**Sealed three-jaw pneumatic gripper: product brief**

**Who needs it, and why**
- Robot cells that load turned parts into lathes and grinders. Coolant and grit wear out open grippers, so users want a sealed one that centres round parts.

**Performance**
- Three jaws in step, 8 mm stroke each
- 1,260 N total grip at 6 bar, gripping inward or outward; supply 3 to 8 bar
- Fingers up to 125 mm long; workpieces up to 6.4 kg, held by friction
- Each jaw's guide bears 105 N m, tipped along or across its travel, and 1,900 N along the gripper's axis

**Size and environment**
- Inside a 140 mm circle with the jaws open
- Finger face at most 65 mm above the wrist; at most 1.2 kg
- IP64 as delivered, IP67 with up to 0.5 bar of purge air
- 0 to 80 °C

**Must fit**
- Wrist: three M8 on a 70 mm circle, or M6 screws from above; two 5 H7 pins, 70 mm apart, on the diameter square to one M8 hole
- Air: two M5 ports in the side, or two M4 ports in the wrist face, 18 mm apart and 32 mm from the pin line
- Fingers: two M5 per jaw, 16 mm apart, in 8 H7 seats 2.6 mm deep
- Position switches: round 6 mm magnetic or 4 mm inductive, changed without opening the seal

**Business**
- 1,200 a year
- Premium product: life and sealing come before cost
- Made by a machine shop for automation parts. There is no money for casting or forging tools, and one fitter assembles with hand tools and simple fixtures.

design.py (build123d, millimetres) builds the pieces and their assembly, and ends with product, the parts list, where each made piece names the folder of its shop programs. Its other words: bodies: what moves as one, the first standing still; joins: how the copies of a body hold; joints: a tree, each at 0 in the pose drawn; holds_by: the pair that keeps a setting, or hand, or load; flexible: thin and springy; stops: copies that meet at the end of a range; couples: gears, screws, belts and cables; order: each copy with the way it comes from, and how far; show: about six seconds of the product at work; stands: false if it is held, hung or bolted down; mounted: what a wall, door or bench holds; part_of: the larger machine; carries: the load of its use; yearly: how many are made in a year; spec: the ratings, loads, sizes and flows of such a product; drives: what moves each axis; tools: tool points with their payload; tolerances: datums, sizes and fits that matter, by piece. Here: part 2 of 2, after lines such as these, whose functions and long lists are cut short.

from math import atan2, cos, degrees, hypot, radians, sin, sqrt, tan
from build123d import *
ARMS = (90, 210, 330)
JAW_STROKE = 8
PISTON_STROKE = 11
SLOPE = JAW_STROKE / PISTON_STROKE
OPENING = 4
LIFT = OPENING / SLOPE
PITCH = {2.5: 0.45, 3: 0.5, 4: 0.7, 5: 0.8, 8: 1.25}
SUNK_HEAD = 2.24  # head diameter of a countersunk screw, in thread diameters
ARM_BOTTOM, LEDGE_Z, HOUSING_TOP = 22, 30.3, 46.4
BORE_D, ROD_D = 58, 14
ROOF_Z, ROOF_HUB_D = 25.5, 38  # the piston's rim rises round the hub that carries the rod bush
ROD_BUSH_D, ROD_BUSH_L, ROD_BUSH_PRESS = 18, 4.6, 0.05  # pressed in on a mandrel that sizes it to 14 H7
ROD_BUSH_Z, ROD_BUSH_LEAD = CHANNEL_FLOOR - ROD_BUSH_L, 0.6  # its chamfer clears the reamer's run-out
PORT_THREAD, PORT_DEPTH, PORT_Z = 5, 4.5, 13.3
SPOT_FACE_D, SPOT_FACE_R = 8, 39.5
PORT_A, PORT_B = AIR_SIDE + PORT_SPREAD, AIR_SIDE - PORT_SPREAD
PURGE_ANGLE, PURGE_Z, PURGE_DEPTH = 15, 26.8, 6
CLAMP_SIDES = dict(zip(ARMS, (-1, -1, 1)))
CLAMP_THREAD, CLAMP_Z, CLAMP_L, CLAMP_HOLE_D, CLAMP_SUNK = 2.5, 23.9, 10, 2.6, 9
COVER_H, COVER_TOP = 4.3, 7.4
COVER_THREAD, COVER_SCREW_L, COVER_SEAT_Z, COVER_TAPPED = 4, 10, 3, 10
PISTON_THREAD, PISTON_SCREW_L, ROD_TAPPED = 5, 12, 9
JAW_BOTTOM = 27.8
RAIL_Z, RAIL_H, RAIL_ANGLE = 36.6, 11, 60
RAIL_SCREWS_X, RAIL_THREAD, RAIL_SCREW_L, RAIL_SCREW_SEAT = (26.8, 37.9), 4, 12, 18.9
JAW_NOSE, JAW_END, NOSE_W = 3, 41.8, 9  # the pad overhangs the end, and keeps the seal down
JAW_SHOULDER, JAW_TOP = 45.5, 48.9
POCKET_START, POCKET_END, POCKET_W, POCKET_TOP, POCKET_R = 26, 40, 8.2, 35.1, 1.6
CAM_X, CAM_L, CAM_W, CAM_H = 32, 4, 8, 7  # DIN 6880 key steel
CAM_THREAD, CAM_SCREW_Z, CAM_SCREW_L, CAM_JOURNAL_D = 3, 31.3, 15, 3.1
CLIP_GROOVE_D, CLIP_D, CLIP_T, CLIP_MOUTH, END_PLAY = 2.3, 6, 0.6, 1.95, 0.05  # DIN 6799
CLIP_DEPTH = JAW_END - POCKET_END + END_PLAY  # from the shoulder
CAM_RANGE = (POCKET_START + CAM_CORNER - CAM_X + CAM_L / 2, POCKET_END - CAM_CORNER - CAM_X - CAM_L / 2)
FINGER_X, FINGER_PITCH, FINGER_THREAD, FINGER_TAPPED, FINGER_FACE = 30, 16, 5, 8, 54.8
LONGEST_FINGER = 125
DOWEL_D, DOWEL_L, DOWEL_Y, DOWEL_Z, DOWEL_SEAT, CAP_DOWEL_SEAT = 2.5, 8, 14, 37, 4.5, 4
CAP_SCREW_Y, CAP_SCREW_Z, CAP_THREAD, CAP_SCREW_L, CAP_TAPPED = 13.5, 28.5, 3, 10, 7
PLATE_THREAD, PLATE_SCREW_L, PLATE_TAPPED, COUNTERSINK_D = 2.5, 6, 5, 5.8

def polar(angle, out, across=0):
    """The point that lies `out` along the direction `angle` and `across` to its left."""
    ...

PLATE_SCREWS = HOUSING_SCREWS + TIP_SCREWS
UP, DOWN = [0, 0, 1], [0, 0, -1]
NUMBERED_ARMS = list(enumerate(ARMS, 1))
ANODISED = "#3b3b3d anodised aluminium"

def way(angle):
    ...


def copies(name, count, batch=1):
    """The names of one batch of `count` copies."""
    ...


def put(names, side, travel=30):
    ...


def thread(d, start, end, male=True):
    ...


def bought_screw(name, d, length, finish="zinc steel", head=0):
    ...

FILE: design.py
def assembly_order():
    steps = [{"put": ["Housing-1"]}, put("Sealing ball-1", way(PORT_A)), put("Purge plug-1", way(PURGE_ANGLE)),
             put("Rod O-ring-1", UP), put("Rod bush-1", UP), put(copies("Bush O-ring", 3), UP), put(copies("Sensor bush", 3), UP)]
    steps += [put(f"Sensor clamp screw-{n}", way(arm + CLAMP_SIDES[arm] * 90)) for n, arm in NUMBERED_ARMS]
    # The head is built on a fixture that takes the wedge's rod and lies under each jaw as its anvil, so that the adapters
    # are pressed on before the jaws meet their guides. Each jaw, its slots and T-slot filled with grease, slides down its hook.
    hooked = JAW_SHOULDER - JAW_BOTTOM
    head = [{"put": ["Wedge hook-1"]}]
    for n, arm in NUMBERED_ARMS:
        head += [{"group": f"jaw {n}", "steps": [
                     {"put": [f"Base jaw-{n}"]}, put(copies("Centring sleeve", 2, n), UP), put(f"Jaw seal-{n}", UP),
                     put(f"Switch cam-{n}", DOWN), put(f"Cam screw-{n}", way(arm)), put(f"Cam clip-{n}", DOWN)]},
                 {"put": [f"@jaw {n}"], "path": [[*polar(arm, -SLOPE * hooked), hooked], [0, 0, hooked]]}]
    head += [put("Cover plate-1", UP)]
    for n, _ in NUMBERED_ARMS:
        head += [{"group": f"adapter {n}", "steps": [{"put": [f"Jaw adapter-{n}"]}, put(f"Adapter seal-{n}", DOWN)]},
                 put(f"@adapter {n}", UP)]
    # The plate is now captive between jaws and adapters, and the seals' friction keeps the jaws at mid-stroke. The head,
    # its rod greased, rests on the plate until the rails are in.
    steps += [put("Plate gasket-1", UP), {"group": "head", "steps": head}, put("@head", UP, 40)]
    for n, arm in NUMBERED_ARMS:
        for rail, side in ((2 * n - 1, 90), (2 * n, -90)):
            steps += [put(f"Guide rail-{rail}", way(arm), 50), put(copies("Rail screw", 2, rail), way(arm + side))]
    # Each cap comes up under the tip of plate and gasket, and is pushed onto its dowels
    for n, arm in NUMBERED_ARMS:
        steps += [put(copies("Cap dowel", 2, n), way(arm)), put(f"Cap gasket-{n}", way(arm)),
                  {"put": [f"End cap-{n}"], "path": [[*polar(arm, DOWEL_L), 0], [0, 0, -HOUSING_TOP]]},
                  put(copies("Cap screw", 2, n), way(arm))]
    steps += [put(copies("Plate screw", len(PLATE_SCREWS)), UP)]
    # Bore and seals are greased. The jaws hold the wedge by its hooks while the piston is screwed on.
    steps += [{"group": "piston", "steps": [{"put": ["Piston-1"]}, put("Ring magnet-1", UP), put("Guide band-1", DOWN),
                                            put("Piston O-ring-1", UP), put("Centre O-ring-1", UP)]},
              put("@piston", DOWN), put("Piston screw-1", DOWN),
              {"group": "base", "steps": [{"put": ["Base cover-1"]}, put("Base O-ring-1", UP), put(copies("Passage O-ring", 2), UP),
                                          put(copies("Base port plug", 2), DOWN)]},
              put("@base", DOWN), put(copies("Base screw", 6), DOWN)]
    return steps


product = {
    "name": "Pneumatic three-jaw centric gripper, sealed",
    "yearly": 1200,
    "pieces": {
        "Housing": {"folder": "housing", "material": "aluminium 7075-T6", "finish": ANODISED},
        "Base cover": {"folder": "base_cover", "material": "aluminium 7075-T6", "finish": ANODISED},
        "Piston": {"folder": "piston", "material": "aluminium 7075-T6", "finish": "aluminium"},
        "Rod bush": {"folder": "rod_bush", "material": "phosphor bronze", "finish": "bronze"},
        "Wedge hook": {"folder": "wedge_hook", "material": "case-hardening steel 16MnCr5", "finish": "chrome"},
        "Base jaw": {"folder": "base_jaw", "material": "case-hardening steel 16MnCr5", "finish": "chrome"},
        "Guide rail": {"folder": "guide_rail", "material": "stainless steel 420", "finish": "stainless steel"},
        "Jaw seal": {"folder": "jaw_seal", "material": "rubber NBR", "finish": "#0a8fd0 rubber"},
        "Switch cam": {"folder": "switch_cam", "material": "steel C45", "finish": "blackened steel",
                       "threads": thread(CAM_THREAD, CAM_L / 2, -CAM_L / 2, male=False)},
        "Cam screw": {"folder": "cam_screw", "material": "stainless steel 303", "finish": "stainless steel",
                      "threads": thread(CAM_THREAD, -CLIP_DEPTH - CLIP_T - END_PLAY, -CAM_SCREW_L)},
        "Sensor bush": {"folder": "sensor_bush", "material": "acetal (POM)", "finish": "black plastic"},
        "End cap": {"folder": "end_cap", "material": "aluminium 7075-T6", "finish": ANODISED},
        "Cap gasket": {"folder": "cap_gasket", "material": "rubber NBR", "finish": "black rubber"},
        "Cover plate": {"folder": "cover_plate", "material": "stainless steel 304", "finish": "stainless steel"},
        "Plate gasket": {"folder": "plate_gasket", "material": "rubber NBR", "finish": "black rubber"},
        "Jaw adapter": {"folder": "jaw_adapter", "material": "alloy steel 42CrMo4", "finish": "#d2d2d4 satin nickel"},
        "Adapter seal": {"folder": "adapter_seal", "material": "rubber NBR", "finish": "black rubber"},
        "Centring sleeve": {"folder": "centring_sleeve", "material": "stainless steel 420", "finish": "stainless steel"},
        # The rail screws' holes lead into the wedge chamber, so their heads come with a sealing coat underneath
        "Rail screw": bought_screw("seal-coated low-head Torx screw DIN 7984", RAIL_THREAD, RAIL_SCREW_L),
        "Base screw": bought_screw("low-head socket screw DIN 7984 A2", COVER_THREAD, COVER_SCREW_L, "stainless steel"),
        "Piston screw": bought_screw("countersunk socket screw ISO 10642 10.9", PISTON_THREAD, PISTON_SCREW_L,
                                     head=(SUNK_HEAD - 1) * PISTON_THREAD / 2),
        "Cap screw": bought_screw("cheese-head Torx screw ISO 14580", CAP_THREAD, CAP_SCREW_L),
        "Plate screw": bought_screw("countersunk Torx screw with ISO 10642 head", PLATE_THREAD, PLATE_SCREW_L,
                                    head=(SUNK_HEAD - 1) * PLATE_THREAD / 2),
        "Cam clip": {"bought": "DIN6799 2.3"},
        "Cap dowel": {"bought": "ISO2338 2.5x8"},
        "Sensor clamp screw": bought_screw("flat-point set screw ISO 4026 A2", CLAMP_THREAD, CLAMP_L, "stainless steel"),
        "Base port plug": {"bought": "ISO4026 M4x3", "finish": "stainless steel"},
        "Purge plug": {"bought": "ISO4026 M5x4", "finish": "stainless steel"},
        "Sealing ball": {"bought": "BALL 3"},
        "Guide band": {"bought": "split piston guide ring for a 58 bore, of 2.5 x 1.55 filled PTFE strip", "material": "PTFE",
                       "finish": "brown plastic", "flexible": True},
        "Piston O-ring": {"bought": "ORING 54.5x2", "material": "rubber NBR"},
        "Rod O-ring": {"bought": "ORING 14x1.5", "material": "rubber NBR"},
        "Base O-ring": {"bought": "ORING 57x1", "material": "rubber NBR"},
        "Centre O-ring": {"bought": "ORING 5.5x1", "material": "rubber NBR"},
        "Bush O-ring": {"bought": "ORING 7x1", "material": "rubber NBR"},
        "Passage O-ring": {"bought": "ORING 4x1", "material": "rubber NBR"},
        "Ring magnet": {"bought": "NdFeB N35SH ring magnet 50 x 44 x 2", "material": "magnet", "finish": "nickel", "grams": 6.6},
    },
    "bodies": {
        "housing": ["Housing-1"],
        "piston": ["Piston-1", "Piston O-ring-1", "Guide band-1", "Ring magnet-1", "Centre O-ring-1", "Piston screw-1", "Wedge hook-1"],
        **{f"jaw {n}": [f"{name}-{n}" for name in ("Base jaw", "Jaw seal", "Jaw adapter", "Adapter seal")]
           + copies("Centring sleeve", 2, n) for n, _ in NUMBERED_ARMS},
        **{f"cam screw {n}": [f"Cam screw-{n}", f"Cam clip-{n}"] for n, _ in NUMBERED_ARMS},
        **{f"cam {n}": [f"Switch cam-{n}"] for n, _ in NUMBERED_ARMS},
    },
    "joins": [
        # One-part epoxy, cured at 100 C: the piston shrinks onto the brittle magnet, and doesn't stretch it when it runs hot
        ["Ring magnet-1", "Piston-1", "glue"],
        *[[name, "Housing-1", "press"] for name in ("Sealing ball-1", "Rod bush-1", *copies("Sensor bush", 3), *copies("Cap dowel", 6))],
        # Its two pressed sleeves hold an adapter with 1,000 N, against 60 N of purge air and lip, and close the finger holes
        *[[name, f"{seat}-{n}", "press"] for n, _ in NUMBERED_ARMS for name in copies("Centring sleeve", 2, n)
          for seat in ("Base jaw", "Jaw adapter")],
        *[[f"Adapter seal-{n}", f"Jaw adapter-{n}", "press"] for n, _ in NUMBERED_ARMS],
    ],
    # Only its press fit in the reamed H7 seat holds the rod bush against the air under the rod seal, also at 90 C
    "tolerances": {"Rod bush": {"features": [{"at": [(ROD_BUSH_D + ROD_BUSH_PRESS) / 2, 0, ROD_BUSH_L / 2], "size": "h6", "ra": 0.8}]}},
    "joints": [
        {"name": "piston", "type": "slide", "on": "housing", "moves": "piston", "at": [0, 0, ROD_BUSH_Z + ROD_BUSH_L / 2], "axis": UP,
         "range": [-LIFT, PISTON_STROKE - LIFT]},
        *[{"name": f"jaw {n}", "type": "slide", "on": "housing", "moves": f"jaw {n}", "axis": way(arm),
           "at": [*polar(arm, FINGER_X + OPENING), RAIL_Z], "range": [-OPENING, JAW_STROKE - OPENING]}
          for n, arm in NUMBERED_ARMS],
        # The switch points are set with a hexagon key, with that arm's end cap off
        *[{"name": f"cam screw {n}", "type": "hinge", "on": f"jaw {n}", "moves": f"cam screw {n}", "axis": way(arm + 180),
           "at": [*polar(arm, (POCKET_END + JAW_END) / 2 + OPENING), CAM_SCREW_Z],
           "range": [360 * end / PITCH[CAM_THREAD] for end in CAM_RANGE], "holds_by": [f"Jaw seal-{n}", f"Cam screw-{n}"]}
          for n, arm in NUMBERED_ARMS],
        *[{"name": f"cam {n}", "type": "slide", "on": f"jaw {n}", "moves": f"cam {n}", "axis": way(arm),
           "at": [*polar(arm, CAM_X + OPENING), CAM_SCREW_Z], "range": CAM_RANGE} for n, arm in NUMBERED_ARMS],
    ],
    "stops": [{"joint": "piston", "at": -LIFT, "between": ["Piston-1", "Base cover-1"]},
              {"joint": "piston", "at": PISTON_STROKE - LIFT, "between": ["Piston-1", "Housing-1"]}],
    "couples": [
        *[{"follows": f"jaw {n}", "drive": "piston", "ratio": SLOPE, "between": [f"Base jaw-{n}", "Wedge hook-1"]}
          for n, _ in NUMBERED_ARMS],
        *[{"follows": f"cam {n}", "drive": f"cam screw {n}", "ratio": PITCH[CAM_THREAD] / 360,
           "between": [f"Switch cam-{n}", f"Cam screw-{n}"]} for n, _ in NUMBERED_ARMS],
    ],
    # Supply: filtered air, 3 to 8 bar, from an outside 5/2 valve, through the boxed pressure-holding valve, to ports A and B.
    # There is no board and no wiring.
    # Hooks, T-slots, rails, grease slots and rod bush are greased for life with 2 g of NLGI 2 MoS2 high-pressure grease.
    # The piston's ring face of 2,488 mm2 gives 1,490 N at 6 bar and 1,990 N at 8 bar.
    "drives": [{"joint": "piston", "by": ["Housing-1", "Piston-1"], "rated": 1490, "peak": 1990, "speed": 230}],
    "tools": [{"on": f"Jaw adapter-{n}", "at": [*polar(arm, FINGER_X + OPENING), FINGER_FACE], "payload_kg": 2.8}
              for n, arm in NUMBERED_ARMS],  # a finger of 0.7 kg and a third of a 6.4 kg workpiece
    "carries": [{"on": copies("Jaw adapter", 3), "newtons": 1900}],
    "order": assembly_order(),
    "show": [{"move": {"piston": stand}, "seconds": seconds} for stand, seconds in (
        (PISTON_STROKE - LIFT, 0.8), (-LIFT, 1.2), (-LIFT, 0.6), (PISTON_STROKE - LIFT, 1.2), (-LIFT, 1.2), (0, 1))],
    "stands": False,
    "mounted": ["Base cover-1"],  # it lies on the wrist, whose screws and pins pass through it into the housing
    "part_of": "robot arm",
    "spec": {
        "grams": 1030,
        "size": [None, None, FINGER_FACE],
        "ip": 67,  # with up to 0.5 bar of purge air in place of the purge plug; IP64 without
        "mates": [["Housing-1", "PCD 70"], ["Housing-1", "M8"], ["Housing-1", "M5"], ["Base jaw-1", "M5"]],
        "work": [{"drive": "piston", "by": "fluid", "out": f"jaw {n}", "travel": JAW_STROKE, "newtons": 420,
                  "rated": round(1490 / len(ARMS))} for n, _ in NUMBERED_ARMS],  # each jaw has a third of the piston's force
        # The grip of 420 N a jaw, and the guides' largest rated moment, 105 N m, along and across at the end of the longest finger.
        # The finger's two M5 screws (class 12.9, 9 N m) pass through the adapter and pull on the base jaw's threads. Tipping
        # across the 13 mm pad they take 8 kN each of their 13.8, and the adapter's edge 95 of the 140 N m that it bears.
        "loads": [{"in": "Housing-1", "bar": 8},
                  *[{"on": "Base jaw-1", "newtons": 1000 * 105 / LONGEST_FINGER, "way": way(ARMS[0] + turn),
                     "at": [*polar(ARMS[0], FINGER_X + OPENING), RAIL_Z + LONGEST_FINGER]} for turn in (0, 90)],
                  *[{"on": f"Jaw adapter-{n}", "newtons": 420, "way": way(arm), "at": [*polar(arm, FINGER_X + OPENING), FINGER_FACE]}
                    for n, arm in NUMBERED_ARMS]],
        "flows": [{"of": "air", "bar": 8, "in": [*polar(port, SPOT_FACE_R - 3), PORT_Z], "out": [*polar(port, BORE_D / 2 - 4), z],
                   "open": {"piston": 0}, "bore": 1.5} for port, z in ((PORT_A, ROOF_Z - 2.5), (PORT_B, COVER_TOP + 1))],
    },
}
